**Hand-over after the visit to the craft-supplies distributor**

They want a desktop flatbed craft cutting plotter for hobbyists and small home businesses. Their buyers cut paper, card and film today, and now also want to score and emboss heavier stock. Planned volume is 20,000 a year.

What they need:

- Stock is the trade's 12 inch square. Either tool must reach the whole 305 x 305 mm, with stock up to 20 mm thick.
- Two tools are loaded at once. Paper needs about 2.5 N; the heavy tool must press with 49 N. An accessory tool may weigh 0.15 kg and take 10 W at 24 V.
- Loose paper must lie still for light cutting without a sticky carrier sheet, which buyers hate replacing. The work surface must come out without tools.
- The machine sets the blade's depth itself, from 0.2 to 0.8 mm, in steps no coarser than 0.2 mm.
- It finds printed marks and cuts along the print within 0.5 mm.
- It travels at 200 mm/s or more, both ways.
- One key stops all motion at once.
- It measures at most 680 x 560 x 270 mm, with nothing moving outside that while it works, and weighs at most 12 kg.
- No mains inside. The adapter gives 24 V and 60 W through a 5.5 x 2.1 mm barrel plug; the computer connects by USB B.
- It stands on a table at home, among paper dust. Nobody will oil it.

Cost: 180 euros a machine ex works, tooling apart.

The maker builds small household appliances. Assemblers work at benches with hand tools and simple jigs, and may not have to match one part to another. The deburring drum takes pieces up to 400 mm long.

---

## What 12 inches and 49 N ask for

The tools stand 38 mm apart, so the carriage needs 305 + 38 = 343 mm of travel for both to cover the stock. It gets 358 mm between its stops. The other axis needs 305 mm and gets 328 mm.

The heavy tool pushes the bridge up with 49 N. I estimate everything that rides on the bridge, carriage included, at 3.9 kg, or 38 N. Weight alone will not hold it down, so the guides must also hold from below.

## Which part moves

| Choice | Alternative | Why it loses |
|---|---|---|
| Bridge moves, work lies still | Moving bed | A 307 mm bed moving 305 mm sweeps 612 mm; 560 is allowed front to back. Sideways it fits, but the drive must then speed up and stop heavy stock too |
| V-rollers on extruded rails | Two 10 mm round rods across the bridge | They sag 0.56 mm at 49 N; the rail alone sags 0.14 mm |
| | Bought ball rails | Three sets would eat too much of 180 euros, and they want oil |
| One Y motor with a cross shaft | A motor on each side | A second motor and driver, and the bridge racks if one side loses steps |
| Electrostatic bed | Vacuum bed | Needs a pump, and porous paper leaks |
| Separate spring pair for each tool | One strong pair design for both | Its 5 N preload already exceeds the 2.5 N for paper |

## A bridge that cannot rack

One 42 mm stepper turns an 8 mm cross shaft through a 20:60 belt. A 20-tooth pulley at each end pulls one side of the bridge. The left pulley has no flat, so it can be turned on the shaft to square the bridge once.

The left truck's V-rollers guide the bridge. The right truck's plain rollers float sideways, so that the bridge's width should need no matching. Slots in the legs set its height.

The tool stands 20 mm ahead of the front rollers, and the roller pairs are 74 mm apart. At 49 N the front pairs hold down 49 x 94/74 = 62 N, before the bridge's weight helps.

- **Y force:** 0.42 N m x 0.65/1.7 x 3 / 6.37 mm = 76 N holding. I count on about half, 40 N. Accelerating 3.9 kg at 5 m/s² takes 20 N.
- **X force:** 0.42 N m x 0.55/1.7 x 2 / 6.37 mm = 43 N holding, of which I count on 20 N. The carriage, at about 0.9 kg, takes 4.5 N. That leaves 15.5 N for the heavy tool's drag, still to be measured.

## Keeping the head level

The tools stand 72 mm ahead of the rail's blade. That gives 49 x 72 = 3.5 N m of tilt, too much to leave to rollers on a 20 mm high blade. A ball bearing on top of the head therefore runs in a slot in the top bar, 88 mm above the rail's axis, and takes up to 40 N. The bar's 56 x 2 mm cap alone bends less than 0.05 mm under that.

The bearing has 0.15 mm of play each way. The tip can shift 0.15 x 58/88 = 0.1 mm before it touches.

## Two lifts, two spring rates

Each lift has a 35 mm stepper, an 18:72 gear stage and a 10-tooth pinion on a rack. It holds 0.18 N m x 4 / 4.5 mm = 160 N. Half of that, less a tenth for the gears, is 72 N.

The rack drives the tool holder through two springs, so overtravel becomes force. The light pair has 0.5 N/mm and reaches about 3 N. The strong pair has 10 N/mm and 5 N of preload, and gives 49 N after 4.4 of its 6 mm. The stroke is 33 mm: 26 down to the bed, 6 overtravel and 1 spare.

## A bed that holds paper and comes out

Two interleaved electrodes lie under a 0.1 mm bonded skin and a loose 0.2 mm protection sheet. The converter sits in the bed's front lip, so only 24 V crosses the contacts. It makes 2.9 kV, limited to 0.07 mA.

Two keys locate the bed with 0.1 mm of side play. Two sprung clips with 12 degree wedges draw it home.

Below it, plastic ribs pass the tool's force to two steel pans. A pan sags 0.08 mm as a beam. Its 1.2 mm sheet could give another 0.6 mm between its lips if the ribs spread nothing. The strong springs have 1.6 mm of overtravel left to make that up.

## A blade that sets its own depth

A ledge on the bridge's left tower travels with the bridge, so the blade can reach it anywhere along the bed. Each tap on it pushes the blade's nose in by 3.4 mm and moves a ratchet one notch, through ten depths from 0.1 to 1 mm. This needs no extra motor. The ratchet's spring gives 4.5 N, more than the light lift presses with, so cutting does not push the nose past the set depth.

## Pieces and how they are made

| Family | Material | Process | What it asks of the shape |
|---|---|---|---|
| Tub, deck, covers, cartridge shell | ABS | Injection moulding | At least 0.6 degrees draft on the large shells, 3 where mould halves shut on a slope |
| Holders, racks, carriage frame, belt clamps | PBT-GF30 | Injection moulding | Bores for bushes, rods and gear pins are cored, then reamed |
| Lock levers, bed clips, depth ring | Acetal | Injection moulding | Sliding faces and spring arms in one piece |
| Chassis, trucks, side plates, brackets | Galvanised DX51D, 1.2 to 2 mm | Stamping | Inside bend radius equals thickness; threads in drawn collars |
| Beam channel | DC01, nickel plated | Stamping | See below |
| Rails, top bar | 6063-T6 | Extrusion | One section for all three rails |
| Drive shafts | 11SMnPb30 | Turning | Flats under set screws |
| Lift rods | Stainless 420 | Turning, hardening, grinding | Press fits at both ends |
| Lift gears | Sintered steel | Sintering | Wheel and pinion in one, with oil in the pores |
| Motor pinions | Stainless 304 | Metal injection moulding | D-bore moulded in |

At 20,000 a year, moulds and dies pay for themselves. The beam channel is 482 mm long, too long for the drum, and a hand can meet its lower front edge. That edge gets a 0.3 mm chamfer on both sides before plating. Pans and cross members are too long for the drum as well, but lie inside the base, out of the user's reach. Assemblers do handle them, and raw edges cut. So their blanks and the beam channel's are brushed smooth on both faces before the collars are drawn and the sheet is bent, which adds an operation.

Motors, belts, pulleys, rollers, bearings, bushes, sensors and the carbide blade are bought.

## Cables, power and the stop key

Flat cables roll in the base's left gutter and rise beside the leg. A second pair rolls on edge inside the top bar, in a loop of 13.6 mm radius between walls 28.4 mm apart. The bed and a powered tool may draw 0.1 and 0.5 A, or 14 W, which leaves 46 W for motors and electronics.

The stop key disables the motor drivers directly as well as telling the controller. A powered tool would still run on if the controller hung, so the key must also clear a flip-flop on the main board that holds the tool's 24 V switch on. It isn't in the model yet, and must latch the drivers off too. With it, the tool stays off once the finger lifts, until the controller sends a new start edge. The X and Y drivers also report a stall, set at 26 and 52 N.

## Building it and opening it

1. Build the Y drive, rails and pans as one chassis and screw it into the tub.
2. Lower the deck over the legs, screw it on from below, and push the bed in.
3. Build the bridge on the bench: beam, X drive, then head and lifts. The lift rods go in from above, after the slides; the head's covers and the top bar follow.
4. Stand the bridge on its legs, level it and tighten six screws.
5. Fit the tower's foot and cover and the post cover, then the blade.

Tower and post covers come off by screws in their inner faces, which opens the X drive and the right leg's screws. The left leg's screws lie behind the tower's foot, which two more screws hold. The long belts are tightened by jack screws at their idlers, the short ones by sliding the motor.

## Check against the brief

| Target | Verdict |
|---|---|
| 305 x 305 mm, either tool | Met: both reach 320 x 328 mm |
| 20 mm stock | Met: 26 mm under the raised blade, 27 under the beam |
| 2.5 N and 49 N | Met by spring rate and lift force: 0.5 x 5 = 2.5 N; 5 + 10 x 4.4 = 49 N, under the lift's 72 N; calibration to be tested |
| Accessory tool, 0.15 kg, 10 W | Met: 24 V x 0.5 A = 12 W at the contacts; the tool weighs 1.5 N, the lift gives 72 N |
| Paper held without a sticky sheet | To be tested; I estimate 5 N sideways on A4. Heavy work must be taped down |
| Bed out without tools | Met: each clip slides 5 mm by thumb and frees its 3.1 mm bolt |
| Depth 0.2 to 0.8 mm | Range and steps met by the notches, 0.1 to 1 mm in steps of 0.1. Nothing senses the starting notch, so a sensor or reset must be added; moulded accuracy to be tested |
| Marks found, cut within 0.5 mm | To be tested. A sensor rides under the light holder; rod play gives 0.07 mm at the tip and the head's tilt 0.1 mm each way |
| 200 mm/s | To be tested; drives are laid out for 250 |
| One key stops all | Open: the key itself cuts the axis motors only while it is pressed, and a powered tool only through the controller, until the flip-flop is in; run-out of both to be tested |
| 680 x 560 x 270 mm | Met: 611 x 505 x 239, and the bridge stays inside |
| 12 kg | Met: 10.8 kg estimated |
| 24 V, 60 W, barrel plug, USB B | No mains inside; both plugs' openings are drawn, their sockets not yet; peak power to be tested |
| Dust, no oiling | Dry acetal rollers, lined bushes and oil-filled gears serve it; life to be tested |
| No matching of parts | Not shown: the floating truck has 1 mm to the deck slot and the leg slots give 0.75 mm each way; tolerances must be summed against that |
| Hand tools, simple jigs | Not yet: four studs and three standoffs need a press, so the stamper must fit them |
| 180 euros | Not costed; a priced parts list must come before release. Shared rails, one Y motor and tapping screws serve it |

Some weak spots remain to be mended. The deck's slots are open to dust and need brush seals. No axis has a brake or encoder, so with the drivers off only the motors' own drag holds the lifts; if it can't carry slide and tool, they need return springs. The electrodes rely on their mask and skin for insulation. A blade set too deep can cut both, so the bed needs a thicker skin or a leakage trip.

design.py (build123d, millimetres) builds the pieces and their assembly, and ends with product, the parts list, where each made piece names the folder of its shop programs. Its other words: bodies: what moves as one, the first standing still; joins: how the copies of a body hold; joints: a tree, each at 0 in the pose drawn; stops: copies that meet at the end of a range; couples: gears, screws, belts and cables; followers: pushed along until they touch; springs: their two ends; cables: drawn only; order: each copy with the way it comes from, and how far; show: about six seconds of the product at work; pushed: stays until it is moved on; yearly: how many are made in a year; spec: the ratings, loads, sizes and flows of such a product; drives: what moves each axis; tools: tool points with their payload. Part 1 of 4:

FILE: design.py
"""Desktop flatbed craft cutter: a bridge on Y, a carriage on X and two tool lifts over an electrostatic bed."""
import math

from build123d import *


# ---------------------------------------------------------------- sizes: base
WIDTH, DEPTH, HEIGHT, CORNER = 611, 505, 239, 50
DECK_Z, BAND_Z, FOOT_H, PLINTH_IN, PLINTH_R = 80, 45, 7, 12, 9
WALL, RIB, DRAFT, SHUT_OFF = 3, 1.6, 0.6, 3  # of the large shells; least draft, and that of windows where the mould's halves meet, in degrees
RIM_T, WELL_COVE = 2.5, 0.9  # the tub's rim inside the band; the radius that fits beside a screw's head in its wells
SEAM_X, SLOT_W, SLOT_Y, STRIP_T = 249, 6.5, (-183, 241), 3
BED_X, BED_Y, BED_GAP, TAIL_X = 154.5, (-214, 93), 0.8, (94, 119)
PANEL_T, SKIN_T, FILM_T, PCB_T = 1.6, 0.1, 0.2, 1.6
PANEL_Z = DECK_Z - PANEL_T - SKIN_T - FILM_T
LIP_WALL, LIP_SHELF = 2.5, 12  # the shelf carries the electrode panel
LIP_Z, SHELF_Z = BAND_Z + RIM_T, PANEL_Z - LIP_WALL
LOCATOR_W, LOCATOR_L, LOCATOR_PLAY = 8, 6, 0.1  # two keys of the deck in notches of the bed
CLIP_Y, CLIP_WINDOW, CLIP_RIB_X, CLIP_TRAVEL = -221, (182, 193), 185, 5
CLIP_Z, CLIP_W, CLIP_BOSS_X, CLIP_END_X, CLIP_SEAT_X = (70.8, 76.8), 12, (171, 197), 204, 218
BOLT_Y, BOLT_REACH, BOLT_TAKE_UP, BOLT_WEDGE, BOLT_RAMP, CLIP_SAG = 3, 3.1, 1.5, 12, 27, 0.1  # angles in degrees
BED_SOCKET_X, BED_SOCKET_Z, CONTACT_X, SOCKET_T, SOCKET_EAR, CONTACT_GAP = 107, 58.6, 2.5, 4.2, 8.5, 2.3
PILOT, CLEAR3, LOOSE3, CLEAR4, BOSS_D = 2.4, 3.4, 4, 4.5, 6  # holes for tapping screws, M3 and M4
DECK_SCREWS = [(s * x, y) for s in (-1, 1) for x, y in ((270, 210), (225, -225), (180, -110), (180, 60))]
DECK_SCREW_Z = 63
STRIP_SCREW_X, STRIP_SCREW_Y, STRIP_BOSS_Z = 277, (-170, 0, 170), 68.5
FEET = [(x, y) for x in (-175, 175) for y in (-199, 7, 213)]  # beside the seats of the chassis
MAIN_X, MAIN_Y, MAIN_Z = (254, 289), (-105, 195), 20
MAIN_SCREWS = [(258.5, -100), (271, -36), (284.5, 35), (258.5, 108), (284.5, 122), (284.5, 190)]
MAIN_FLEX_Y, MAIN_LEADS = 35, dict(motor=66, home=190, keys=-98, bed=-85)  # where the cables leave the main board
USB_Y, JACK_Y = 140, 170  # sockets in the right side
KEYS_X, KEYS_Y, KEY_COUNT, KEY_PITCH, KEY_LAMP_D = (263, 291), (-150, -25), 7, 17, 2.1
HV_X, HV_Y, HV_Z = (-110, 125), (-246, -219), 54
ELECTRODE_LEADS, HV_LEAD_Y = (-104, -84), -226
HV_SCREWS, HV_PILOT, HV_HOLE = [(-105, -241), (60, -241), (120, -241)], 1.8, 2.5
LIP_SCREWS, LIP_SCREW_Z = [(x, -234) for x in (-138, 138)], 66
FLEX_X, FLEX_CLAMP_Y, FLEX_CLAMP_PITCH, FLEX_T, FLEX_PAD_T = -270, -10, 25, 0.4, 0.7  # the rolling flat cable

# ---------------------------------------------------------------- sizes: chassis and Y drive
PLATE_T, CHANNEL_T, PAN_T = 2, 1.5, 1.2  # each is bent at an inside radius of its thickness
DRAWN_H = {(3, CHANNEL_T): 1.3, (3, PLATE_T): 1.4, (4, PLATE_T): 1.7}  # height of the collar round a thread in sheet
RAIL_H, RAIL_BOX, RAIL_BLADE, RAIL_BLADE_T = 20, 17, 26, 4
RAIL_BACK, RAIL_TAP_DEPTH, RAIL_TAPS = 5.4, 10, [(2.7, -6), (2.7, 6), (24.5, 0)]  # in each end, from the rail's back
ROLLER_D, ROLLER_W, ROLLER_OFF, ROLLER_STAND, RAIL_LAND = 19, 6, 17.5, 7, 1.6
LEG_X, LEG_Y, LEG_TOP = 243.5, (156, 200), 106
LEG_SCREWS = [(164, 90), (192, 90), (178, 99)]
Y_RAIL_X, Y_RAIL_Y, Y_RAIL_Z = LEG_X - ROLLER_STAND - RAIL_BLADE, (-208, 222), 42
MEMBER_X, MEMBER_Z, MEMBER_FLANGE, MEMBER_FLANGE_X, MEMBER_HOLE = 262, (14, 66), 16, 185, 9
MEMBER_SCREW_X = (-150, -50, 50, 150)
CHASSIS_SCREWS = [(x, y) for x in MEMBER_SCREW_X for y in (Y_RAIL_Y[0] + MEMBER_HOLE, Y_RAIL_Y[1] - MEMBER_HOLE)]
PAN_X, PAN_LIP = (6.5, 165), 19
TRUCK_Y, TRUCK_Z, TRUCK_ROLLER_Y, ARM_Y, ARM_Z = (112, 208), (16, 67), (123, 197), (134.5, 152.5), 63
BUMPER_D, BUMPER_H, Y_BUMPER_Z, Y_HOME_Z = 10, 3, 30, 42
BELT_PITCH, BELT_W, PULLEY_TEETH, PULLEY_L, PULLEY_MID = 2, 6, 20, 16, 11.5  # GT2
PITCH_R = PULLEY_TEETH * BELT_PITCH / (2 * math.pi)
IDLER_STAND, IDLER_SLEEVE, IDLER_TAB, IDLER_LOCK, JACK_OFF = 6.5, 12.5, 12, 19, 1
CLAMP_L, CLAMP_H, CLAMP_OFF, CLAMP_PITCH, CLAMP_SHELF, CLAMP_MOUTH = 20, 8.5, 6.5, 9, 18, 0.5
Y_BELT_X, Y_SHAFT_Y, Y_IDLER_Y = Y_RAIL_X - PLATE_T - IDLER_STAND, 198, -192
Y_BEARING_X, Y_MOTOR_X, Y_WHEEL_TEETH, Y_SHORT_BELT = 186, 158, 60, 200
Y_SHAFT_D, X_SHAFT_D, SHAFT_FLAT = 8, 5, 0.5
BRACKET_SCREW_OFF, BRACKET_SCREW_Z = 12, (Y_RAIL_Z - 10, Y_RAIL_Z + 10)
Y_RANGE = [Y_RAIL_Y[0] + BUMPER_H - TRUCK_Y[0], Y_RAIL_Y[1] - BUMPER_H - TRUCK_Y[1]]
MOTOR_17 = dict(side=42.3, length=40, pitch=31, deep=4.5, shaft=24)  # NEMA 17
MOTOR_14 = dict(side=35, length=34, pitch=26, deep=4, shaft=22)  # NEMA 14
F688, F695 = dict(race=10.6, outer=16, wide=5, flange=1), dict(race=7.5, outer=13, wide=4, flange=1)  # ball bearings
PLATE_GROMMET = dict(hole=12, inside=8, flange=2, sheet=PLATE_T)
MOTOR_PILOT, MOTOR_FLAT_L, SENSOR_EAR = 22, 15, 9.5

# ---------------------------------------------------------------- sizes: bridge
SPAN_X, BRIDGE_Y, BRIDGE_Z, COVER_R = 226, (152, 208), 84, 8
TOWER_X, TOWER_Y, TOWER_WALL, LEDGE_Z = -296, 85, 2.5, 100
TOWER_FOOT_X, TOWER_FOOT_IN, LEDGE_X, LEDGE_Y, LEDGE_T = -291, 3, -186, 148, 5
LEDGE_HOLE_D, LEDGE_HOLE_IN = 4.5, 1  # the blade dips into it when tapped, with the carriage that far off its stop
FOOT_Y = (TOWER_Y + TOWER_FOOT_IN, BRIDGE_Y[1] - TOWER_FOOT_IN)
TOWER_SCREWS, TOWER_SCREW_X = [(101, 221), (101, 134), (190, 211)], -281
POWER_KEY, POWER_KEY_D, KEY_FOAM_H = (-247, 121), 12, 4
POST_X, POST_WALL, POST_SCREWS, POST_SCREW_X = 250.5, 2.2, [(190, 209), (163, 184)], 234
BAR_T, BAR_Y, BAR_Z = 2, (160, 200), 225
BAR_PORTS, BAR_TAP_DEPTH, SPACER_D, SPACER_WALL = [(163.2, 230.5), (196.8, 230.5)], 11, 6, 1
GUIDE_Y, GUIDE_D, GUIDE_PLAY = 173, 10, 0.3
BEAM_Y, BEAM_Z, BEAM_REAR_Z, BEAM_WALL, BEAM_POST, BEAM_POST_PROUD, BEAM_SCREW_Z = (158, 207.5), (126, 169), 129, 2, 5, 2, 133.7
CHANNEL_Y, CHANNEL_Z, CHANNEL_FRONT, CHANNEL_HOLES, CHANNEL_HOLE_Z = 201, (107, 164), 163, (-109, -59, 59, 109), 114
CHANNEL_SCREW_X, EDGE_BREAK = (-205, -80, 80, 205), 0.3
SIDE_X, SIDE_Y, SIDE_Z = LEG_X - PLATE_T, (108, 203), (85, 235.5)  # the side plates
TOWER_FIX, POST_FIX = [(125, 205), (185, 182)], [(188, 182)]  # panels to side plates
TOWER_FOOT_SCREWS, FOOT_TAB = [(-255, 113.5), (-272, 113.5)], 26
TOWER_BOARD_X, TOWER_BOARD_Z, TOWER_BOARD_Y, TOWER_BOARD_SCREWS = (-286, -238), (110, 202), 93, [(-256, 154), (-256, 192)]
X_RAIL_Z, X_BELT_Y, X_DRIVE_X, X_IDLER_X = 138, 189, -269, 222
X_BELT_Z = CHANNEL_Z[0] + CHANNEL_T + PLATE_T + IDLER_STAND
X_BRACKET_Z, X_BRACKET_SCREWS, X_WHEEL_TEETH, X_SHORT_BELT = (107, 153), [(128, 130), (160, 121), (160, 139)], 40, 158
X_TRUCK_Y, X_TRUCK_X, X_ROLLER_X = CHANNEL_Y - RAIL_BLADE - ROLLER_STAND, 59.5, (30, 40)  # lower and upper pair
X_HOME_Z, X_BUMPER_Y, X_BUMPER_Z, X_SHELF_Z = 157, 166.5, 147, X_BELT_Z - BELT_W / 2 - 0.5
X_FLEX_CLAMP, X_FLEX_LOOP_X, X_FLEX_Z = (140, 221), 51, 232

# ---------------------------------------------------------------- sizes: carriage, with x from its middle
CARRIAGE_X = -135
X_RANGE = [s * (SIDE_X - BUMPER_H - X_TRUCK_X) - CARRIAGE_X for s in (-1, 1)]
HEAD_X, HEAD_Y, HEAD_Z, HEAD_WALL, HEAD_SEAM_Y, HEAD_REAR_Z = 43.3, (110, 206), (114, 227), 2, 201, 171
GROOVE_X, GROOVE_DEPTH, GROOVE_LEAN, GROOVE_COVE, WINDOW_Z, HEAD_BLEND = 14, 8, 0.7, 2.5, 178, 1.5
BEAM_RELIEF, BAR_RELIEF, RELIEF_CHAMFER = (BEAM_Y[0] - BEAM_POST_PROUD - 1, BEAM_Z[1] + 1), (BAR_Y[0] - 1.5, BAR_Z - 0.8), 7.5  # y, z of the front cover's two notches
REAR_SCREW_X, REAR_SCREW_Z, TONGUE_Z = 27, 207, (202, 214)
TOOL_X, TOOL_Y = 19, 103
HOLDER_R, HOLDER_Z, LEVER_Z, LEVER_TRAVEL, LEVER_TAB, LEVER_H = 10.5, (122, 135), (128, 130.4), 6, 17, 4
SEAT_D, SEAT_TAPER, LEAD_IN, TOOL_RIB_Y, TOOL_RIB_Z = 13, 7, 0.6, 9.3, (129, 143)  # the taper seat: its small end, degrees a side; the tool's rib
FORK_X, FORK_TIP_Y, FORK_TIP_T, FORK_WEDGE = (5.9, 9.1), 1, 1.35, 8  # the lever's two wedges, from the tool's axis
PRONG_X, PRONG_ROOT_Y, PAWL_Y, PAWL_PRELOAD, CLICK_X, CLICK_H, CLICK_PITCH = (10.8, 12.2), -3, 11.5, 0.5, 9.5, 0.45, 1.2  # its detent
SLIDE_X, SLIDE_Y, SLIDE_Z = 15.2, (120.5, 123), (114, 215)
TOOL_TIP_Z, TOOL_TOP_Z, NOSE_D, BLADE_D, BLADE_L = 106, 161, 11, 2, 22
# The lifts
ROD_D, ROD_PLAY, ROD_CHAMFER, ROD_SHOULDER, ROD_FOOT_D, ROD_FOOT_L, ROD_X, ROD_Y, ROD_Z = 4, 0.02, 0.3, 0.2, 3, 3.5, 8.5, 128, (125.8, 219)  # f7 in the bushes
ROD_PRESS, ROD_HEAD_L, ROD_RELIEF, ROD_RELIEF_L, ROD_RELIEF_RAMP = 0.02, 3, 0.1, 0.6, 0.3  # head and foot are tight in the frame; the relief is the grinding wheel's run-out
BUSH_D, BUSH_L, LUG_W, LUG_Z, RACK_WEB_Y = 5.5, 6, 8.6, ((159, 164), (209, 215)), (128, 130.4)
FLANK_T, FLANK_Y = 2, 140  # the slide is a channel, open to the rear
SPRING_L, OVERTRAVEL, LIFT_STROKE = 17, 6, 33
RACK_Z = (LUG_Z[0][1] + SPRING_L, LUG_Z[1][0])
FRAME_Y, FRAME_X, FRAME_FLOOR, FRAME_ROOF, FRAME_FRONT = (150, 153), 40, (122, 126), (216, 219), 124
FRAME_LEG_X, FRAME_LEG_Z, FRAME_SCREW_X, FRAME_SCREW_Y, COVER_SCREW_Y = 16.5, 117.5, 28, 145.5, 138
GEAR_M, PINION_TEETH, WHEEL_TEETH, RACK_M, RACK_PINION_TEETH, RACK_PINION_SHIFT, MESH_PLAY = 0.5, 18, 72, 0.9, 10, 0.3, 0.1
GEAR_Z, GEAR_Y, GEAR_PIN_D = 168, (134, 142, 146.5), 4
LIFT_MOTOR_Z, RACK_X = GEAR_Z + GEAR_M * (PINION_TEETH + WHEEL_TEETH) / 2 + MESH_PLAY, RACK_M * RACK_PINION_TEETH / 2
FLAG_X, FLAG_Y, EYE_SCREW_X, EYE_LEAD_X, EYE_H = 7, 137.5, 2.2, -3, 7.5
EYE_Z, TOOL_EYE_Z, TOOL_EYE_H, TOOL_CONTACT_X, TOOL_CONTACT_Z, TOOL_CONTACT_D = 117.8, 138, 5, 4.2, 131, 2
SLIDE_LEAD_X, SLIDE_LEAD_Z, FRAME_LEAD_Z = -2, 152, 135.5  # the slack of the slides' leads lies between these
TOP_BRACKET_Y, BRACKET_TOP, STANDOFF_D, STANDOFF_H = 189, FRAME_ROOF[1] + 0.3 + CHANNEL_T, 4.2, 6
HEAD_BOARD_X, HEAD_BOARD_Z, HEAD_BOARD_SCREWS = 30, (176, 217), [(-15, 193), (15, 193)]
FLEX_TAB_X, FLEX_TAB_Y, FLEX_TAB_TOP, FLEX_SOCKET_X, FLEX_SOCKET_Z = (9, 21), 168.6, 236, 12, (203, 212)  # the X flat cables' tab in the top bar, and their sockets

# ---------------------------------------------------------------- features
AXES = {"X": ((1, 0, 0), (0, 1, 0), (0, 0, 1)), "Y": ((0, 1, 0), (1, 0, 0), (0, 0, 1)), "Z": ((0, 0, 1), (1, 0, 0), (0, 1, 0))}
RIGHT, LEFT, BACK, FRONT, UP, DOWN = (1, 0, 0), (-1, 0, 0), (0, 1, 0), (0, -1, 0), (0, 0, 1), (0, 0, -1)
CUT = Mode.SUBTRACT


def spot(axis, at, u, v):
    """A point on a plane square to an axis. u, v are y, z across X; x, z across Y; x, y across Z."""
    n, a, b = map(Vector, AXES[axis])
    return n * at + a * u + b * v


def rect(u0, u1, v0, v1, r=0):
    return [(u0, v0, r), (u1, v0, r), (u1, v1, r), (u0, v1, r)]


def around(u, v, wide, high, r=0):
    return rect(u - wide / 2, u + wide / 2, v - high / 2, v + high / 2, r)


def both_sides(half):
    """The right half of an outline, and its mirror image."""
    return half + [(-p[0], *p[1:]) for p in reversed(half)]


def prism(axis, start, end, corners, draft=0):
    """An outline (u, v, corner radius) at start, extruded to end; with draft it narrows on the way."""
    plane = Plane(spot(axis, start, 0, 0), x_dir=AXES[axis][1], z_dir=Vector(AXES[axis][0]) * (end - start))
    points = [(plane.to_local_coords(spot(axis, start, *c[:2])), sum(c[2:])) for c in corners]
    if sum(p.cross(q).Z for (p, _), (q, _) in zip(points, points[1:] + points[:1])) < 0:
        points.reverse()
    face = Face(Wire.make_polygon([p for p, _ in points]))
    for point, r in points:
        if r:
            face = face.fillet_2d(r, [face.vertices().sort_by_distance(point)[0]])
    way = Vector(0, 0, abs(end - start))
    return plane * (Solid.extrude_taper(face, way, draft) if draft else Solid.extrude(face, way))


def pins(axis, start, end, d, spots, draft=0):
    """Round pins of diameter d at start; with draft they narrow toward end."""
    length, way = abs(end - start), Vector(AXES[axis][0]) * (end - start)
    planes = [Plane(spot(axis, start, *s), z_dir=way) for s in spots]
    if draft:
        return [Solid.make_cone(d / 2, d / 2 - length * math.tan(math.radians(draft)), length, p) for p in planes]
    return [Solid.make_cylinder(d / 2, length, p) for p in planes]


def pad(axis, start, end, *outlines, draft=0, mode=Mode.ADD):
    add([prism(axis, start, end, o, draft) for o in outlines], mode=mode)


def pocket(axis, start, end, *outlines, draft=0):
    pad(axis, start, end, *outlines, draft=draft, mode=CUT)


def boss(axis, start, end, d, spots, draft=0):
    add(pins(axis, start, end, d, spots, draft))


def bore(axis, start, end, d, spots, draft=0):
    add(pins(axis, start, end, d, spots, draft), mode=CUT)


def pilot(axis, start, end, spots):
    """Cored holes for tapping screws."""
    bore(axis, start, end, PILOT, spots, DRAFT)


def cove(piece, r, points):
    """Rounds the inside corners of a moulding that pass through these points."""
    fillet([piece.edges().sort_by_distance(p)[0] for p in points], r)


def room(form, r, axis, mouth):  # inside radii are half the wall
    """The room inside a shell that opens at one end of the axis (0 or -1), with the edges rounded that become the shell's inside corners."""
    rim, faces = form.faces().sort_by(axis)[mouth].edges(), {}
    for face in form.faces():
        for edge in face.edges():
            faces.setdefault(edge, []).append(face)
    turns = {e: pair[0].normal_at(e @ 0.5) - pair[-1].normal_at(e @ 0.5) for e, pair in faces.items() if e not in rim}
    return form.fillet(r, [e for e, turn in turns.items() if turn.length > 1 and not form.is_inside(e @ 0.5 + turn * 0.1)])


def drawn_threads(axis, face, way, d, t, spots):
    """Threads in collars that are drawn out of one face of a sheet of thickness t."""
    top = face + way * DRAWN_H[d, t]
    boss(axis, face, top, d + t, spots)
    bore(axis, face - way * t, top, d, spots)


def slots(axis, start, end, width, play, spots):
    """Slots with round ends; play is (along u, along v)."""
    normal, u, v = map(Vector, AXES[axis])
    for s in spots:
        with BuildSketch(Plane(spot(axis, start, *s), x_dir=u * play[0] + v * play[1], z_dir=normal)) as slot:
            SlotCenterToCenter(max(play), width)
        extrude(slot.sketch, amount=end - start, dir=normal, mode=CUT)


def bend(axis, start, end, centre, quadrant, t):
    """A right-angled bend in sheet of thickness t, about a line along the axis."""
    ring = pins(axis, start, end, 4 * t, [centre])[0] - pins(axis, start, end, 2 * t, [centre])[0]
    add(ring & prism(axis, start, end, rect(centre[0], centre[0] + 3 * t * quadrant[0], centre[1], centre[1] + 3 * t * quadrant[1])))


def turned(profile, mode=Mode.ADD):
    """A half section (r, z), revolved about z."""
    with BuildSketch(Plane.XZ) as half:
        Polygon(*profile, align=None)
    revolve(half.sketch, Axis.Z, mode=mode)


def slope(degrees):
    return math.tan(math.radians(degrees))


def polar(r, degrees):
    return r * math.cos(math.radians(degrees)), r * math.sin(math.radians(degrees))


def involute_gear(module, teeth, shift=0):
    """A spur gear's outline at 20 degrees, with backlash for teeth from a die and one tooth on +x; shift is in modules."""
    pitch_r, thick = module * teeth / 2, module * (math.pi / 2 + 2 * shift * slope(20) - 0.08)
    base_r, tip_r, root_r = pitch_r * math.cos(math.radians(20)), pitch_r + (1 + shift) * module, pitch_r - (1.25 - shift) * module
    inv = lambda r: math.degrees(math.tan(math.acos(base_r / r)) - math.acos(base_r / r))
    half = lambda r: math.degrees(thick / (2 * pitch_r)) + inv(pitch_r) - inv(max(r, base_r))
    radii = (max(root_r, base_r), (max(root_r, base_r) + tip_r) / 2, tip_r)
    edges = []
    for k in range(teeth):
        a, b = 360 * k / teeth, 360 * (k + 1) / teeth
        rise, fall = [polar(r, a - half(r)) for r in radii], [polar(r, a + half(r)) for r in reversed(radii)]
        floor = [polar(root_r, a + half(root_r)), polar(root_r, b - half(root_r))]
        floor = [fall[-1], *floor, polar(base_r, b - half(base_r))] if root_r < base_r else floor
        edges += [Edge.make_three_point_arc(*rise), Edge.make_line(rise[-1], fall[0]), Edge.make_three_point_arc(*fall)]
        edges += [Edge.make_line(p, q) for p, q in zip(floor, floor[1:])]
    return Face(Wire(edges))


def belt_centres(length, teeth_1, teeth_2):
    """The distance between two pulleys for an endless belt of that length."""
    free, step = length - (teeth_1 + teeth_2) * BELT_PITCH / 2, (teeth_2 - teeth_1) * BELT_PITCH / (2 * math.pi)
    return (free + math.sqrt(free**2 - 8 * step**2)) / 4


def square(u, v, pitch):
    return [(u + a * pitch / 2, v + b * pitch / 2) for a in (-1, 1) for b in (-1, 1)]


Y_MOTOR_Y = Y_SHAFT_Y - belt_centres(Y_SHORT_BELT, PULLEY_TEETH, Y_WHEEL_TEETH)
X_MOTOR_Y = X_BELT_Y - belt_centres(X_SHORT_BELT, PULLEY_TEETH, X_WHEEL_TEETH)
SIDES = (-1, 1)
STRIP_SCREWS = [(s * STRIP_SCREW_X, y) for s in SIDES for y in STRIP_SCREW_Y]
CONTACTS = [Pos(s * CONTACT_X, 0, 0) for s in SIDES]
FLEX_SCREWS = [(FLEX_X + s * FLEX_CLAMP_PITCH / 2, FLEX_CLAMP_Y) for s in SIDES]


# ---------------------------------------------------------------- base shells
def plan(inset):
    return around(0, 0, WIDTH - 2 * inset, DEPTH - 2 * inset, CORNER - inset)


def tub_form(inset):
    body = prism("Z", BAND_Z, FOOT_H + inset, plan(PLINTH_IN + inset), 2)
    return body.fillet(PLINTH_R - inset, body.edges().group_by(Axis.Z)[0])


def tub_cups(inset):
    """Wells from below for the screws of deck and chassis."""
    return pins("Z", FOOT_H, DECK_SCREW_Z - inset, 14.5 - 2 * inset, DECK_SCREWS, 1) + pins("Z", FOOT_H, MEMBER_Z[0] - inset, 14 - 2 * inset, CHASSIS_SCREWS, 2)


def tub_ports(start, end):
    """Openings for the USB B plug and the 5.5 mm barrel plug."""
    z = MAIN_Z + PCB_T + 6
    return [prism("X", start, end, around(USB_Y, z, 17, 15, 2), 2), *pins("X", start, end, 13, [(JACK_Y, z + 0.5)], 2)]


def make_tub():
    floor, inner = FOOT_H + WALL, WIDTH / 2 - PLINTH_IN
    with BuildPart() as tub:
        add(tub_form(0))
        pad("Z", BAND_Z, LIP_Z, plan(WALL + 0.4))
        cove(tub, RIM_T / 2, [(inner, 0, BAND_Z)])  # under the rim
        add(tub_form(WALL), mode=CUT)
        pocket("Z", BAND_Z, LIP_Z, plan(PLINTH_IN + WALL), rect(-BED_X - 5, BED_X + 5, -DEPTH / 2, BED_Y[0]))
        pad("Z", floor, floor + 3, *[around(x, 0, RIB, 440) for x in (-210, -125, -40, 40, 125, 210)])  # floor ribs
        pad("Z", floor, floor + 3, *[around(0, y, 420, RIB) for y in (-160, -80, 0, 90, 180)])
        add(tub_cups(0))
        fillet([e for e in tub.edges(Select.LAST) if floor - 0.1 < e.center().Z < MEMBER_Z[0] - 1 and e.geom_type != GeomType.LINE], RIM_T / 2)  # the wells' roots
        add([room(cup, WELL_COVE, Axis.Z, 0) for cup in tub_cups(RIM_T)], mode=CUT)
        bore("Z", FOOT_H, DECK_SCREW_Z, LOOSE3, DECK_SCREWS + CHASSIS_SCREWS)
        boss("Z", floor - 1, MAIN_Z, BOSS_D + 0.4, MAIN_SCREWS + FLEX_SCREWS, 1)
        pilot("Z", MAIN_Z, floor, MAIN_SCREWS + FLEX_SCREWS)
        pad("Z", floor, MAIN_Z, around(FLEX_X, FLEX_CLAMP_Y, FLEX_CLAMP_PITCH - 4, 2), draft=1)  # anvil of the cable clamp
        add(tub_ports(inner + 1, inner - 6), mode=CUT)
    return tub.part


def deck_form(inset):
    """The deck as one solid: sunk at the sides for the strips, in the middle for the bed and at the front for its lip."""
    x, front = BED_X + BED_GAP + inset, -DEPTH / 2 - 5
    body = prism("Z", BAND_Z, DECK_Z - inset, plan(inset), DRAFT)
    if not inset:
        body = body.fillet(1, body.edges().group_by(Axis.Z)[-1])
    return body.cut(
        *[prism("Z", DECK_Z - STRIP_T - inset, DECK_Z, rect(s * (SEAM_X - inset), s * WIDTH, -DEPTH, DEPTH)) for s in SIDES],
        prism("Z", PANEL_Z - inset, DECK_Z, rect(-x, x, front, BED_Y[1] + BED_GAP + inset)),
        prism("Z", SHELF_Z - inset, DECK_Z, rect(-x, x, front, BED_Y[0] + LIP_SHELF + BED_GAP + inset)),
        prism("Z", SHELF_Z - inset, LIP_Z - inset, rect(-x, x, front, BED_Y[0] + 0.5 + inset), DRAFT),
    )


def deck_wells(inset):
    """Wells from above for the strips' bosses."""
    return pins("Z", DECK_Z - STRIP_T, STRIP_BOSS_Z - RIM_T + inset, 12.4 - 2 * inset, STRIP_SCREWS, 1)


def deck_slits():
    """Ways through the walls of the lip's pocket for the clips' bolts and the bed socket."""
    bolts = [prism("Z", BAND_Z, CLIP_Z[1] + 0.2, rect(s * (BED_X - 6.6), s * (BED_X + 7.4), CLIP_Y - CLIP_W / 2 - 2.2, CLIP_Y + BOLT_Y + 2.8), SHUT_OFF) for s in SIDES]
    return bolts + [prism("Z", BAND_Z, BED_SOCKET_Z + 5, around(BED_SOCKET_X, BED_Y[0] + 1, 2 * SOCKET_EAR + 11, 11.6), SHUT_OFF)]


def locator(edge, gap):
    """A key with a tapered nose, for the notch in an edge of the bed; the nose stays so far from the notch's end."""
    half, nose = (LOCATOR_W - LOCATOR_PLAY) / 2, edge - LOCATOR_L + gap
    return both_sides([(half - 1.2, nose), (half, nose + 2.5), (half, edge + BED_GAP + 1)])


def make_deck():
    under, pan = DECK_Z - WALL, MEMBER_Z[1] + PAN_T
    clips = [(s * x, CLIP_Y) for s in SIDES for x in CLIP_BOSS_X]
    with BuildPart() as deck:
        add(deck_form(0))
        add(room(deck_form(WALL), WALL / 2, Axis.Z, 0), mode=CUT)
        cove(deck, 1, [(0, BED_Y[0], LIP_Z)])  # behind the bed's lip
        pocket("Z", BAND_Z, LIP_Z, rect(-BED_X - BED_GAP, BED_X + BED_GAP, -DEPTH / 2, -DEPTH / 2 + PLINTH_IN - 1))
        pad("Z", SHELF_Z, PANEL_Z, locator(BED_Y[0] + LIP_SHELF, 0))  # the clips wedge the bed against its nose
        pad("Z", PANEL_Z, PANEL_Z + PANEL_T - 0.1, locator(BED_Y[1], BED_GAP))  # lies under the bed's skin
        pad("Z", under, pan, *[around(x, 7, RIB + 0.2, 384) for x in (-150, -90, -30, 30, 90, 150)], draft=DRAFT)  # ribs onto the pan
        pad("Z", under, pan, *[around(0, y, 316, RIB + 0.2) for y in range(-180, 181, 60)], draft=DRAFT)
        pad("Z", under, under - 6, *[around(s * (SEAM_X - 11), 20, RIB, 440) for s in SIDES], draft=1)
        pad("Z", under, BAND_Z, around(0, 0, 12, 3.2), around(0, 0, 3.2, 12), draft=DRAFT)  # centres the deck between the pans and takes the sprue
        boss("Z", under - 1, DECK_SCREW_Z, BOSS_D + 0.5, [p for p in DECK_SCREWS if abs(p[0]) > SEAM_X], 1)
        boss("Z", under, DECK_SCREW_Z, BOSS_D + 0.5, [p for p in DECK_SCREWS if abs(p[0]) < SEAM_X], 1)
        pilot("Z", DECK_SCREW_Z, under, [p for p in DECK_SCREWS if abs(p[0]) < SEAM_X])
        pilot("Z", DECK_SCREW_Z, under - STRIP_T, [p for p in DECK_SCREWS if abs(p[0]) > SEAM_X])
        add(deck_wells(0))
        add(deck_wells(RIM_T), mode=CUT)
        bore("Z", BAND_Z, DECK_Z, CLEAR3, STRIP_SCREWS)
        for s in SIDES:
            pocket("Z", under - STRIP_T, DECK_Z, rect(s * (SEAM_X - SLOT_W), s * SEAM_X, *SLOT_Y))
            pocket("Z", under, DECK_Z, rect(s * CLIP_WINDOW[0], s * CLIP_WINDOW[1], CLIP_Y - 3.5, CLIP_Y + 3.5, 0.5))
            guides = [rect(s * (BED_X + 7), s * (CLIP_SEAT_X + 2), CLIP_Y + k * (CLIP_W / 2 + play), CLIP_Y + k * (CLIP_W / 2 + play + 1.8)) for k, play in zip(SIDES, (0.02, 0.35))]  # the wedge leans the clip on the front one
            pad("Z", under, CLIP_Z[0], *guides, rect(s * CLIP_SEAT_X, s * (CLIP_SEAT_X + 2), CLIP_Y - 7, CLIP_Y + 7), draft=DRAFT)
        boss("Z", under, CLIP_Z[0] - CLIP_SAG, BOSS_D - 0.4, clips, DRAFT)
        pilot("Z", CLIP_Z[0] - CLIP_SAG, under, clips)
        add(deck_slits(), mode=CUT)
        pocket("Z", under - STRIP_T, under, rect(KEYS_X[0] - 2, KEYS_X[1] + 2, KEYS_Y[0] - 2, KEYS_Y[1] + 2, 2))  # for the key board
    return deck.part


def make_side_strip():
    low = DECK_Z - STRIP_T
    spots = [(STRIP_SCREW_X, y) for y in STRIP_SCREW_Y]
    with BuildPart() as strip:
        pad("Z", low, DECK_Z, plan(0.3), draft=3)
        pocket("Z", low, DECK_Z, rect(-WIDTH, SEAM_X + 0.5, -DEPTH, DEPTH))
        fillet(strip.edges().group_by(Axis.Z)[-1], 1)
        chamfer(strip.edges().group_by(Axis.Z)[0], 0.5)  # the shadow line of the seam
        boss("Z", low, STRIP_BOSS_Z, BOSS_D, spots, 1)
        pilot("Z", STRIP_BOSS_Z, low, spots)
    return strip.part


# ---------------------------------------------------------------- bed
def lip_form(inset, rear=BED_Y[0] + 5):
    return prism("Z", BAND_Z, DECK_Z - inset, rect(-BED_X + inset, BED_X - inset, -DEPTH / 2 + inset, rear), DRAFT)


def lip_bolt_holes(s):
    """The bolt's hole, which is flared all round at the angle of the bolt's wedge, and the ramp on the corner that meets the bolt first."""
    x, rear, low, high = BED_X + 1, BED_Y[0] - BED_GAP, CLIP_Z[0] - 1.2, CLIP_Z[1] - 0.8
    hole = prism("X", s * x, s * (BED_X - 4), rect(CLIP_Y - CLIP_W / 2 - 1, CLIP_Y + BOLT_Y + slope(BOLT_WEDGE), low, high), BOLT_WEDGE)
    ramp = prism("Z", low, high - 0.6, [(s * x, rear - 2.6), (s * (BED_X - 0.2), rear - 2.6), (s * (BED_X - 0.2 - 3.6 * slope(BOLT_RAMP)), rear + 1), (s * x, rear + 1)])
    return [hole, ramp]


def lip_lead_way():
    """For the electrodes' leads."""
    return prism("Z", LIP_Z, PANEL_Z, rect(ELECTRODE_LEADS[0] - 4, ELECTRODE_LEADS[1] + 4, BED_Y[0] - BED_GAP - 4, BED_Y[0] + 8), 1)


def make_bed_lip():
    rear, under, shelf = BED_Y[0] - BED_GAP, DECK_Z - LIP_WALL, BED_X - 1.2
    with BuildPart() as lip:
        add(lip_form(0))
        fillet(lip.edges().group_by(Axis.Z)[-1].sort_by(Axis.Y)[0], 1)
        add(room(lip_form(LIP_WALL, rear - LIP_WALL + 0.3), LIP_WALL / 2, Axis.Z, 0), mode=CUT)
        pocket("Z", BAND_Z, DECK_Z, rect(-WIDTH, WIDTH, rear, 0))
        pocket("Z", BAND_Z, LIP_Z, rect(-WIDTH, WIDTH, -DEPTH / 2 + PLINTH_IN - 1.5, 0))
        pocket("Z", LIP_Z, SHELF_Z, rect(-shelf, shelf, rear - 0.3, 0), draft=DRAFT)  # the rear wall's draft
        pad("Z", SHELF_Z, PANEL_Z, rect(-shelf, shelf, rear - 1, BED_Y[0] + LIP_SHELF))
        cove(lip, 1, [(0, rear, SHELF_Z)])  # under the shelf
        cove(lip, BED_GAP - 0.1, [(0, rear, PANEL_Z)])  # before the panel's edge
        pocket("Z", SHELF_Z, PANEL_Z, around(0, BED_Y[0] + LIP_SHELF, LOCATOR_W, 2 * LOCATOR_L))
        pocket("Z", LIP_Z, BED_SOCKET_Z + 5.5, around(BED_SOCKET_X, rear - 1, 2 * SOCKET_EAR + 10, 6), draft=1)
        add(lip_lead_way(), mode=CUT)
        boss("Z", under, LIP_SCREW_Z, BOSS_D + 0.4, LIP_SCREWS, 1)
        pilot("Z", LIP_SCREW_Z, under, LIP_SCREWS)
        add(lip_bolt_holes(-1) + lip_bolt_holes(1), mode=CUT)
    return lip.part


def lip_floor_cups(inset):
    return pins("Z", LIP_Z, LIP_SCREW_Z - inset, 12 - 2 * inset, LIP_SCREWS, 1)


def make_lip_floor():
    x, t = BED_X - LIP_WALL - 0.4, 2
    with BuildPart() as floor:
        pad("Z", LIP_Z, LIP_Z + t, rect(-x, x, -DEPTH / 2 + LIP_WALL + 0.4, BED_Y[0] - BED_GAP - LIP_WALL - 0.2, 1))
        add(lip_floor_cups(0))
        add(lip_floor_cups(t), mode=CUT)
        bore("Z", LIP_Z, LIP_SCREW_Z, CLEAR3, LIP_SCREWS)
        boss("Z", LIP_Z + t, HV_Z, BOSS_D, HV_SCREWS, 1)
        bore("Z", HV_Z, LIP_Z + 1, HV_PILOT, HV_SCREWS, DRAFT)
    return floor.part


BED_OUTLINE = rect(-BED_X, BED_X, *BED_Y, 1)
PANEL_OUTLINE = both_sides([(BED_X, BED_Y[0], 1), (BED_X, BED_Y[1], 1), (LOCATOR_W / 2, BED_Y[1], 1), (LOCATOR_W / 2, BED_Y[1] - LOCATOR_L, 1)])


def make_electrode_panel():
    """Two interleaved combs, etched on a laminate."""
    with BuildPart() as panel:
        pad("Z", 0, PANEL_T, PANEL_OUTLINE)
    return panel.part


def make_electrode_skin():
    """Bonded over the combs: it insulates them, and takes the cut that goes through the protection sheet."""
    with BuildPart() as skin:
        pad("Z", 0, SKIN_T, BED_OUTLINE)
    return skin.part


def make_protection_sheet():
    with BuildPart() as sheet:
        pad("Z", 0, FILM_T, BED_OUTLINE, rect(*TAIL_X, BED_Y[0] - BED_GAP, BED_Y[0]))
    return sheet.part


def make_right_bed_clip():
    """The front of its bolt is a ramp for the incoming bed; the rear is a wedge that locks itself and draws the bed home."""
    (low, high), front, tip, heel = CLIP_Z, -CLIP_W / 2, BED_X - BOLT_REACH, BED_X + BOLT_TAKE_UP + 0.5
    wedge = lambda x: (x, BOLT_Y + (x - BED_X) * slope(BOLT_WEDGE))
    with BuildPart() as clip:
        pad("Z", high, low, rect(BED_X + 7, CLIP_END_X, front, -front, 1), draft=1)
        pad("Z", high - 2, low, [wedge(tip), (tip, 1), (tip + (0.9 - front) * slope(BOLT_RAMP), front + 0.1), (BED_X + 8.5, front + 0.1), (BED_X + 8.5, wedge(heel)[1]), wedge(heel)], draft=DRAFT)
        pad("Z", high, DECK_Z + 1, rect(CLIP_RIB_X, CLIP_RIB_X + 2, -3, 3, 0.5), draft=DRAFT)  # thumb rib
        pad("Z", high - 1.9, low + 1.9, rect(CLIP_END_X - 1, CLIP_END_X + 5, -1.1, 1.1))  # spigot for the spring
        pocket("Z", low, high, *[rect(x - CLIP_TRAVEL - 2.8, x + BOLT_TAKE_UP + 2.8, -3.2, 3.2, 2.7) for x in CLIP_BOSS_X], draft=DRAFT)
        pocket("Z", low, high - 2, rect(CLIP_BOSS_X[0] + 6.3, CLIP_BOSS_X[1] - 9.8, -4, 4, 1), draft=1)
    return clip.part


def make_left_bed_clip():
    with BuildPart() as clip:
        add(mirror(make_right_bed_clip(), Plane.YZ, mode=Mode.PRIVATE))
    return clip.part


def make_cable_clamp():
    with BuildPart() as clamp:
        pad("Z", 0, 3, around(0, 0, FLEX_CLAMP_PITCH + 7, 8, 3))
        pocket("Z", 0, 2 * FLEX_T + FLEX_PAD_T, around(0, 0, FLEX_CLAMP_PITCH - 7, 10))
        bore("Z", 0, 3, CLEAR3, [(s * FLEX_CLAMP_PITCH / 2, 0) for s in SIDES])
    return clamp.part


# ---------------------------------------------------------------- chassis and Y drive
def rail_section():
    """The extrusion of all three rails: a box, and a blade with a 90 degree V on each edge; plain rollers run on the V's land."""
    h, b, t, land = RAIL_H / 2, RAIL_BLADE, RAIL_BLADE_T / 2, RAIL_LAND / 2
    upper = [(b + t, h - t + land), (b + land, h), (b - land, h), (b - t, h - t + land), (b - t, 2.5), (RAIL_BOX, 2.5), (RAIL_BOX, h), (0, h)]
    return upper + [(u, -v) for u, v in reversed(upper)], [p[:2] for p in rect(RAIL_BACK, RAIL_BOX - 3, 3 - h, h - 3)]


def rail(length, taps):
    outline, hollow = rail_section()
    with BuildPart() as bar:
        pad("X", 0, length, outline)
        pocket("X", 0, length, hollow)
        bore("X", 0, RAIL_TAP_DEPTH, 3, RAIL_TAPS)
        bore("X", length, length - RAIL_TAP_DEPTH, 3, RAIL_TAPS)
        bore("Y", 0, RAIL_BACK, 3, taps)
    return bar.part


Y_RAIL_L, Y_RAIL_TAPS = Y_RAIL_Y[1] - Y_RAIL_Y[0], [(Y_IDLER_Y + IDLER_LOCK - Y_RAIL_Y[0], 0)]
X_RAIL_L, X_RAIL_TAPS = 2 * SIDE_X, [(SIDE_X + x, 0) for x in CHANNEL_SCREW_X] + [(SIDE_X, BEAM_SCREW_Z - X_RAIL_Z)]


def make_y_rail():
    return rail(Y_RAIL_L, Y_RAIL_TAPS)


def make_x_rail():
    return rail(X_RAIL_L, X_RAIL_TAPS)


Y_RAIL_SCREWS = [(s * (Y_RAIL_X + u), Y_RAIL_Z + v) for s in SIDES for u, v in RAIL_TAPS]
BRACKET_SCREWS = [(x, z) for x in (-Y_BEARING_X - BRACKET_SCREW_OFF, Y_BEARING_X + BRACKET_SCREW_OFF, Y_MOTOR_X + PLATE_T - BRACKET_SCREW_OFF) for z in BRACKET_SCREW_Z]
Y_HOME_X, Y_JACK_SCREWS = LEG_X + PLATE_T / 2, [(s * (Y_BELT_X - JACK_OFF), Y_RAIL_Z) for s in SIDES]
BED_SOCKET_SCREWS = [(BED_SOCKET_X + s * SOCKET_EAR, BED_SOCKET_Z - 2) for s in SIDES]


def make_cross_member():
    """One channel for front and rear; its web's inner face is y = 0."""
    t, (low, high), x = CHANNEL_T, MEMBER_Z, MEMBER_FLANGE_X
    with BuildPart() as member:
        pad("Y", 0, t, rect(-MEMBER_X, MEMBER_X, low + 2 * t, high - 2 * t, 3))
        for z, s in ((low, -1), (high, 1)):
            bend("X", -x, x, (-t, z - 2 * s * t), (1, s), t)
            pad("Z", z, z - s * t, [(-x, -t), (-x, -MEMBER_FLANGE, 3), (x, -MEMBER_FLANGE, 3), (x, -t)])
            drawn_threads("Z", z - s * t, -s, 3, t, [(u, -MEMBER_HOLE) for u in MEMBER_SCREW_X])
        bore("Y", 0, t, CLEAR3, Y_RAIL_SCREWS + BRACKET_SCREWS + Y_JACK_SCREWS + [(Y_HOME_X + SENSOR_EAR, Y_HOME_Z)] + [(-u, z) for u, z in BED_SOCKET_SCREWS])
        slots("Y", 0, t, 4.5, (2 * CONTACT_X, 0), [(-BED_SOCKET_X, BED_SOCKET_Z)])  # for the bed socket
    return member.part


def make_pan():
    """Two of these channels lie side by side under the bed and take the tool's force."""
    t, z, (front, rear), (x0, x1) = PAN_T, MEMBER_Z[1], Y_RAIL_Y, PAN_X
    y0, y1 = front + MEMBER_FLANGE + 3, rear - MEMBER_FLANGE - 3
    with BuildPart() as pan:
        pad("Z", z, z + t, rect(x0 + 2 * t, x1 - 2 * t, front + 2, rear - 2, 4))
        for x, s in zip(PAN_X, SIDES):
            bend("Y", y0, y1, (x - 2 * s * t, z - t), (s, 1), t)
            pad("X", x, x - s * t, [(y0, z - t), (y0, z + t - PAN_LIP, 3), (y1, z + t - PAN_LIP, 3), (y1, z - t)])
        bore("Z", z, z + t, LOOSE3, [p for p in CHASSIS_SCREWS if p[0] > 0])
    return pan.part


def make_shaft_bracket():
    """Its bearing is about x, at the origin."""
    t, y = PLATE_T, Y_RAIL_Y[1] - Y_SHAFT_Y
    with BuildPart() as bracket:
        pad("X", 0, t, [(y - 2 * t, -16), (-14, -16, 6), (-14, 16, 6), (y - 2 * t, 16)])
        bend("Z", -16, 16, (2 * t, y - 2 * t), (-1, 1), t)
        pad("Y", y - t, y, [(2 * t, -16), (18, -16, 2), (18, 16, 2), (2 * t, 16)])
        bore("X", 0, t, F688["outer"], [(0, 0)])  # seat of bearing F688
        drawn_threads("Y", y - t, -1, 3, t, [(BRACKET_SCREW_OFF, z - Y_RAIL_Z) for z in BRACKET_SCREW_Z])
    return bracket.part


def make_y_motor_bracket():
    t, y, m = PLATE_T, Y_RAIL_Y[1] - Y_SHAFT_Y, Y_MOTOR_Y - Y_SHAFT_Y
    with BuildPart() as bracket:
        pad("X", 0, t, [(y - 2 * t, -16), (0, -16), (-25, -21.5), (m - 24, -21.5, 3), (m - 24, 21.5, 3), (-25, 21.5), (0, 16), (y - 2 * t, 16)])
        bend("Z", -16, 16, (-t, y - 2 * t), (1, 1), t)
        pad("Y", y - t, y, [(-t, -16), (-16, -16, 2), (-16, 16, 2), (-t, 16)])
        bore("X", 0, t, Y_SHAFT_D + 3, [(0, 0)])
        slots("X", 0, t, MOTOR_PILOT + 0.3, (2, 0), [(m, 0)])  # the motor slides to tighten its belt
        slots("X", 0, t, CLEAR3, (2, 0), square(m, 0, MOTOR_17["pitch"]))
        drawn_threads("Y", y - t, -1, 3, t, [(t - BRACKET_SCREW_OFF, z - Y_RAIL_Z) for z in BRACKET_SCREW_Z])
    return bracket.part

def make_idler_bracket():
    """The idler stands on the origin; a jack screw in the tab draws it toward +x, and the slot is then clamped."""
    t = PLATE_T
    with BuildPart() as bracket:
        pad("Z", 0, t, [(IDLER_TAB - t, -7), (-IDLER_LOCK - 7, -7, 3), (-IDLER_LOCK - 7, 7, 3), (IDLER_TAB - t, 7)])
        bend("Y", -7, 7, (IDLER_TAB - t, 2 * t), (1, -1), t)
        pad("X", IDLER_TAB, IDLER_TAB + t, [(-7, 2 * t), (-7, 15.5, 3), (7, 15.5, 3), (7, 2 * t)])
        bore("Z", 0, t, 3, [(0, 0)])  # for a clinched stud
        slots("Z", 0, t, CLEAR3, (4, 0), [(-IDLER_LOCK, 0)])
        drawn_threads("X", IDLER_TAB, -1, 3, t, [(0, t + IDLER_STAND + JACK_OFF)])
    return bracket.part


Y_CLAMP_X, Y_CLAMP_Y, Y_CLAMP_Z = Y_BELT_X - BELT_W / 2 - 0.5, sum(ARM_Y) / 2, Y_RAIL_Z + PITCH_R
Y_CLAMP_SCREWS = [(Y_CLAMP_Y + s * CLAMP_PITCH / 2, Y_CLAMP_Z + CLAMP_OFF) for s in SIDES]
TRUCK_CLAMP_SCREWS = [(sum(LEG_Y) / 2 - 7 + s * FLEX_CLAMP_PITCH / 2, Y_RAIL_Z + 5) for s in SIDES]


def make_right_truck():
    """Roller plate, the leg that rises through the deck's slot, and the arm that reaches over the rail to the belt."""
    t, x, (y0, y1), (z0, z1), (a0, a1), root = PLATE_T, LEG_X, TRUCK_Y, TRUCK_Z, ARM_Y, ARM_Z - PLATE_T
    with BuildPart() as truck:
        pad("X", x, x + t, [(y0, z0, 3), (y1, z0, 3), (y1, z1, 2), (LEG_Y[1], z1, 2), (LEG_Y[1], LEG_TOP, 4), (LEG_Y[0], LEG_TOP, 4), (LEG_Y[0], root - 4, 1.2), (a1, root - 4, 1.2),
                            (a1, root), (a0, root), (a0, root - 4, 1.2), (a0 - 3.5, root - 4, 1.2), (a0 - 3.5, z1, 2), (y0, z1, 3)])
        bend("Y", a0, a1, (x - t, root), (1, 1), t)
        pad("Z", ARM_Z, ARM_Z + t, rect(Y_CLAMP_X + t, x - t, a0, a1))
        bend("Y", a0, a1, (Y_CLAMP_X + t, root), (-1, 1), t)
        pad("X", Y_CLAMP_X - t, Y_CLAMP_X, [(a0, root), (a0, Y_CLAMP_Z - 3, 2), (a1, Y_CLAMP_Z - 3, 2), (a1, root)])
        bore("X", Y_CLAMP_X - t, Y_CLAMP_X, CLEAR3, Y_CLAMP_SCREWS)
        drawn_threads("X", x + t, 1, 4, t, [(y, Y_RAIL_Z + ROLLER_OFF) for y in TRUCK_ROLLER_Y])
        slots("X", x, x + t, 4.2, (0, 1), [(y, Y_RAIL_Z - ROLLER_OFF) for y in TRUCK_ROLLER_Y])  # preload of the lower rollers
        slots("X", x, x + t, CLEAR4, (0, 1.5), LEG_SCREWS)  # height of the bridge
        drawn_threads("X", x, -1, 3, t, TRUCK_CLAMP_SCREWS)
    return truck.part


def make_left_truck():
    with BuildPart() as truck:
        add(mirror(make_right_truck(), Plane.YZ, mode=Mode.PRIVATE))
    return truck.part


def belt_slot():
    """Toothed, with a wider mouth at each end whose sides lean for the mould's shut-off."""
    half = CLAMP_L // 2
    teeth = [(x + u, v) for x in range(1 - half, half, BELT_PITCH) for u, v in ((-0.7, -0.4), (-0.45, -1.15), (0.45, -1.15), (0.7, -0.4))]  # GT2
    slot = prism("Z", 0, BELT_W + 1, [(-half - 1, -0.4), *teeth, (half + 1, -0.4), (half + 1, 0.5), (-half - 1, 0.5)], DRAFT)
    return [slot, *[prism("Z", 0, BELT_W + 1, rect(s * half, s * 4 * half, -1.4, 1), SHUT_OFF) for s in SIDES]]


def make_belt_clamp():
    """The belt's pitch line runs along x through the origin; each of its ends lies on five teeth, and the plate that the clamp is screwed to closes the slot."""
    half = CLAMP_L / 2
    with BuildPart() as clamp:
        pad("Z", 0, CLAMP_H, rect(-half - CLAMP_MOUTH, half + CLAMP_MOUTH, -3, CLAMP_OFF + 3, 1.5), draft=DRAFT)
        add(belt_slot(), mode=CUT)
        pocket("Z", 0, BELT_W + 1, rect(-half + 1.6, half - 1.6, 2.1, CLAMP_OFF - 2.6), rect(-1.4, 1.4, 2.1, CLAMP_OFF + 1.4), draft=DRAFT)
        pilot("Z", 0, CLAMP_H, [(s * CLAMP_PITCH / 2, CLAMP_OFF) for s in SIDES])
    return clamp.part


Y_SHAFT_END, Y_GROOVE_X = Y_BELT_X - PULLEY_MID + PULLEY_L, Y_BEARING_X + PLATE_T + 1
Y_HUBS = (-(Y_BELT_X - PULLEY_MID + 3.5), Y_BELT_X - PULLEY_MID + 3.5, Y_MOTOR_X + MOTOR_17["shaft"] - 3.5)
X_END_PLAY = 0.3  # for the scatter of the bent bracket
X_GROOVE_Z = (X_BRACKET_Z[0] - 1 - X_END_PLAY, X_BRACKET_Z[1] + 1)
X_SHAFT_Z = (X_GROOVE_Z[0] - 3, X_GROOVE_Z[1] + 3)
X_HUBS = (X_BELT_Z + PULLEY_MID - 3.5, X_BRACKET_Z[1] - MOTOR_17["shaft"] + 3.5)
Y_CLIP, X_CLIP, PIN_CLIP = dict(groove=6, outside=12, t=0.7), dict(groove=4, outside=9, t=0.7), dict(groove=3.2, outside=7, t=0.6)  # DIN 6799
FLAT_L, SHAFT_PLAY, SHAFT_CHAMFER = 6, 0.02, 0.4


def shaft(d, ends, grooves, clip, flats):
    """Along z, with a groove for an E-clip outside each bearing and a flat under each set screw."""
    r, c, width = (d - SHAFT_PLAY) / 2, SHAFT_CHAMFER, clip["t"] + 0.1
    with BuildPart() as bar:
        turned([(0, ends[0]), (r - c, ends[0]), (r, ends[0] + c), (r, ends[1] - c), (r - c, ends[1]), (0, ends[1])])
        for z in (grooves[0] - width, grooves[1]):
            turned([p[:2] for p in rect(clip["groove"] / 2, d, z, z + width)], CUT)
        pocket("X", d / 2 - SHAFT_FLAT, d, *[around(0, z, d, FLAT_L) for z in flats])
    return bar.part


def make_cross_shaft():
    """The left pulley has no flat: it is turned on the shaft to square the bridge."""
    return shaft(Y_SHAFT_D, (-Y_SHAFT_END, Y_SHAFT_END), (-Y_GROOVE_X, Y_GROOVE_X), Y_CLIP, Y_HUBS[1:])


def make_x_shaft():
    return shaft(X_SHAFT_D, X_SHAFT_Z, X_GROOVE_Z, X_CLIP, X_HUBS)


# ---------------------------------------------------------------- bridge frame
X_RAIL_SCREWS = [(CHANNEL_Y - u, X_RAIL_Z + v) for u, v in RAIL_TAPS]
X_HOME_Y, X_JACK_SCREW = X_TRUCK_Y - PLATE_T / 2, (X_BELT_Y, X_BELT_Z + JACK_OFF)
X_CLAMP_Y = X_BELT_Y - PITCH_R
TOWER_TUBE_D, FLEX_Y, X_HOME_LEAD = 9.6, 188, (150, 203)
X_FLEX_SCREWS = [(X_FLEX_CLAMP[0] + s * FLEX_CLAMP_PITCH / 2, X_FLEX_CLAMP[1]) for s in SIDES]


def make_beam_channel(edge_break=EDGE_BREAK):
    """The front edge of its lower flange lies open to the hand, and is broken on both sides."""
    t, (low, high), x = CHANNEL_T, CHANNEL_Z, SIDE_X - 0.5
    with BuildPart() as channel:
        pad("Y", CHANNEL_Y, CHANNEL_Y + t, rect(-x, x, low + 2 * t, high - 2 * t))
        for z, s, front in ((low, -1, CHANNEL_FRONT), (high, 1, CHANNEL_Y - 15)):
            bend("X", -x, x, (CHANNEL_Y - t, z - 2 * s * t), (1, s), t)
            pad("Z", z, z - s * t, [(-x, CHANNEL_Y - t), (-x, front, 2), (x, front, 2), (x, CHANNEL_Y - t)])
        drawn_threads("Y", CHANNEL_Y, -1, 3, t, [(u, CHANNEL_HOLE_Z) for u in CHANNEL_HOLES])  # for the shipping brackets
        bore("Y", CHANNEL_Y, CHANNEL_Y + t, CLEAR3, [(u - SIDE_X, X_RAIL_Z + v) for u, v in X_RAIL_TAPS])
        bore("Z", low, low + t, 3, [(X_IDLER_X - IDLER_LOCK, X_BELT_Y)])  # for a clinched stud
        slots("Z", low, low + t, 7, (CLAMP_PITCH, 0), [(CARRIAGE_X, X_CLAMP_Y - CLAMP_OFF)])  # reaches the belt clamp's screws
        if edge_break:
            pocket("X", -x, x, *[[(CHANNEL_FRONT, z), (CHANNEL_FRONT + edge_break, z), (CHANNEL_FRONT, z + s * edge_break)] for z, s in ((low, 1), (low + t, -1))])
    return channel.part


def make_right_plate():
    x0, x1 = SIDE_X, LEG_X
    with BuildPart() as plate:
        pad("X", x0, x1, rect(BRIDGE_Y[0] + 3.5, SIDE_Y[1] + 1, *SIDE_Z, 3))
        drawn_threads("X", x0, -1, 4, PLATE_T, LEG_SCREWS)
        bore("X", x0, x1, CLEAR3, X_RAIL_SCREWS + BAR_PORTS + POST_FIX + [X_JACK_SCREW])
        bore("X", x0, x1, BOSS_D + 1, POST_SCREWS)
    return plate.part


def make_left_plate():
    t, x0, x1, (y0, y1), (z0, z1) = PLATE_T, -LEG_X, -SIDE_X, SIDE_Y, SIDE_Z
    low, root = LEDGE_Z + 2 * t, TOWER_BOARD_Y + 2 * t
    arms = [(z + 6, z - 6) for _, z in reversed(TOWER_BOARD_SCREWS)]
    front = [p for a, b in arms for p in ((y0, a, 2), (root, a), (root, b), (y0, b, 2))]
    with BuildPart() as plate:
        pad("X", x0, x1, [(y0, low), (LEG_Y[0], low, 3), (LEG_Y[0], z0, 3), (LEG_Y[1], z0, 3), (LEG_Y[1], low), (y1, low + 4), (y1, z1, 3),
                          (FLEX_Y + 3, z1, 1), (FLEX_Y + 3, BAR_Z + 1, 2), (GUIDE_Y, BAR_Z + 1, 2), (GUIDE_Y, z1, 1), (y0, z1, 3), *front])
        bend("Y", y0, y0 + FOOT_TAB, (x0 - t, low), (1, -1), t)  # carries the tower's foot
        pad("Z", LEDGE_Z, LEDGE_Z + t, [(x0 - t, y0), (-278, y0, 2), (-278, y0 + FOOT_TAB, 2), (x0 - t, y0 + FOOT_TAB)])
        bore("Z", LEDGE_Z, LEDGE_Z + t, CLEAR3, TOWER_FOOT_SCREWS)
        for a, b in arms:  # carry the tower board
            bend("Z", b, a, (x0 - t, root), (1, -1), t)
            pad("Y", TOWER_BOARD_Y, TOWER_BOARD_Y + t, [(x0 - t, b), (-262, b, 2), (-262, a, 2), (x0 - t, a)])
        drawn_threads("Y", TOWER_BOARD_Y + t, 1, 3, t, TOWER_BOARD_SCREWS)
        drawn_threads("X", x1, 1, 4, t, LEG_SCREWS)
        drawn_threads("X", x1, 1, 3, t, X_FLEX_SCREWS)
        bore("X", x0, x1, CLEAR3, X_RAIL_SCREWS + BAR_PORTS + TOWER_FIX + X_BRACKET_SCREWS + [(X_HOME_Y + SENSOR_EAR, X_HOME_Z)])
        bore("X", x0, x1, TOWER_TUBE_D + 0.4, TOWER_SCREWS[2:])
        bore("X", x0, x1, PLATE_GROMMET["hole"], [X_HOME_LEAD])
        pocket("X", x0, x1, around(X_BELT_Y, X_BELT_Z, 18, 10, 2))
    return plate.part
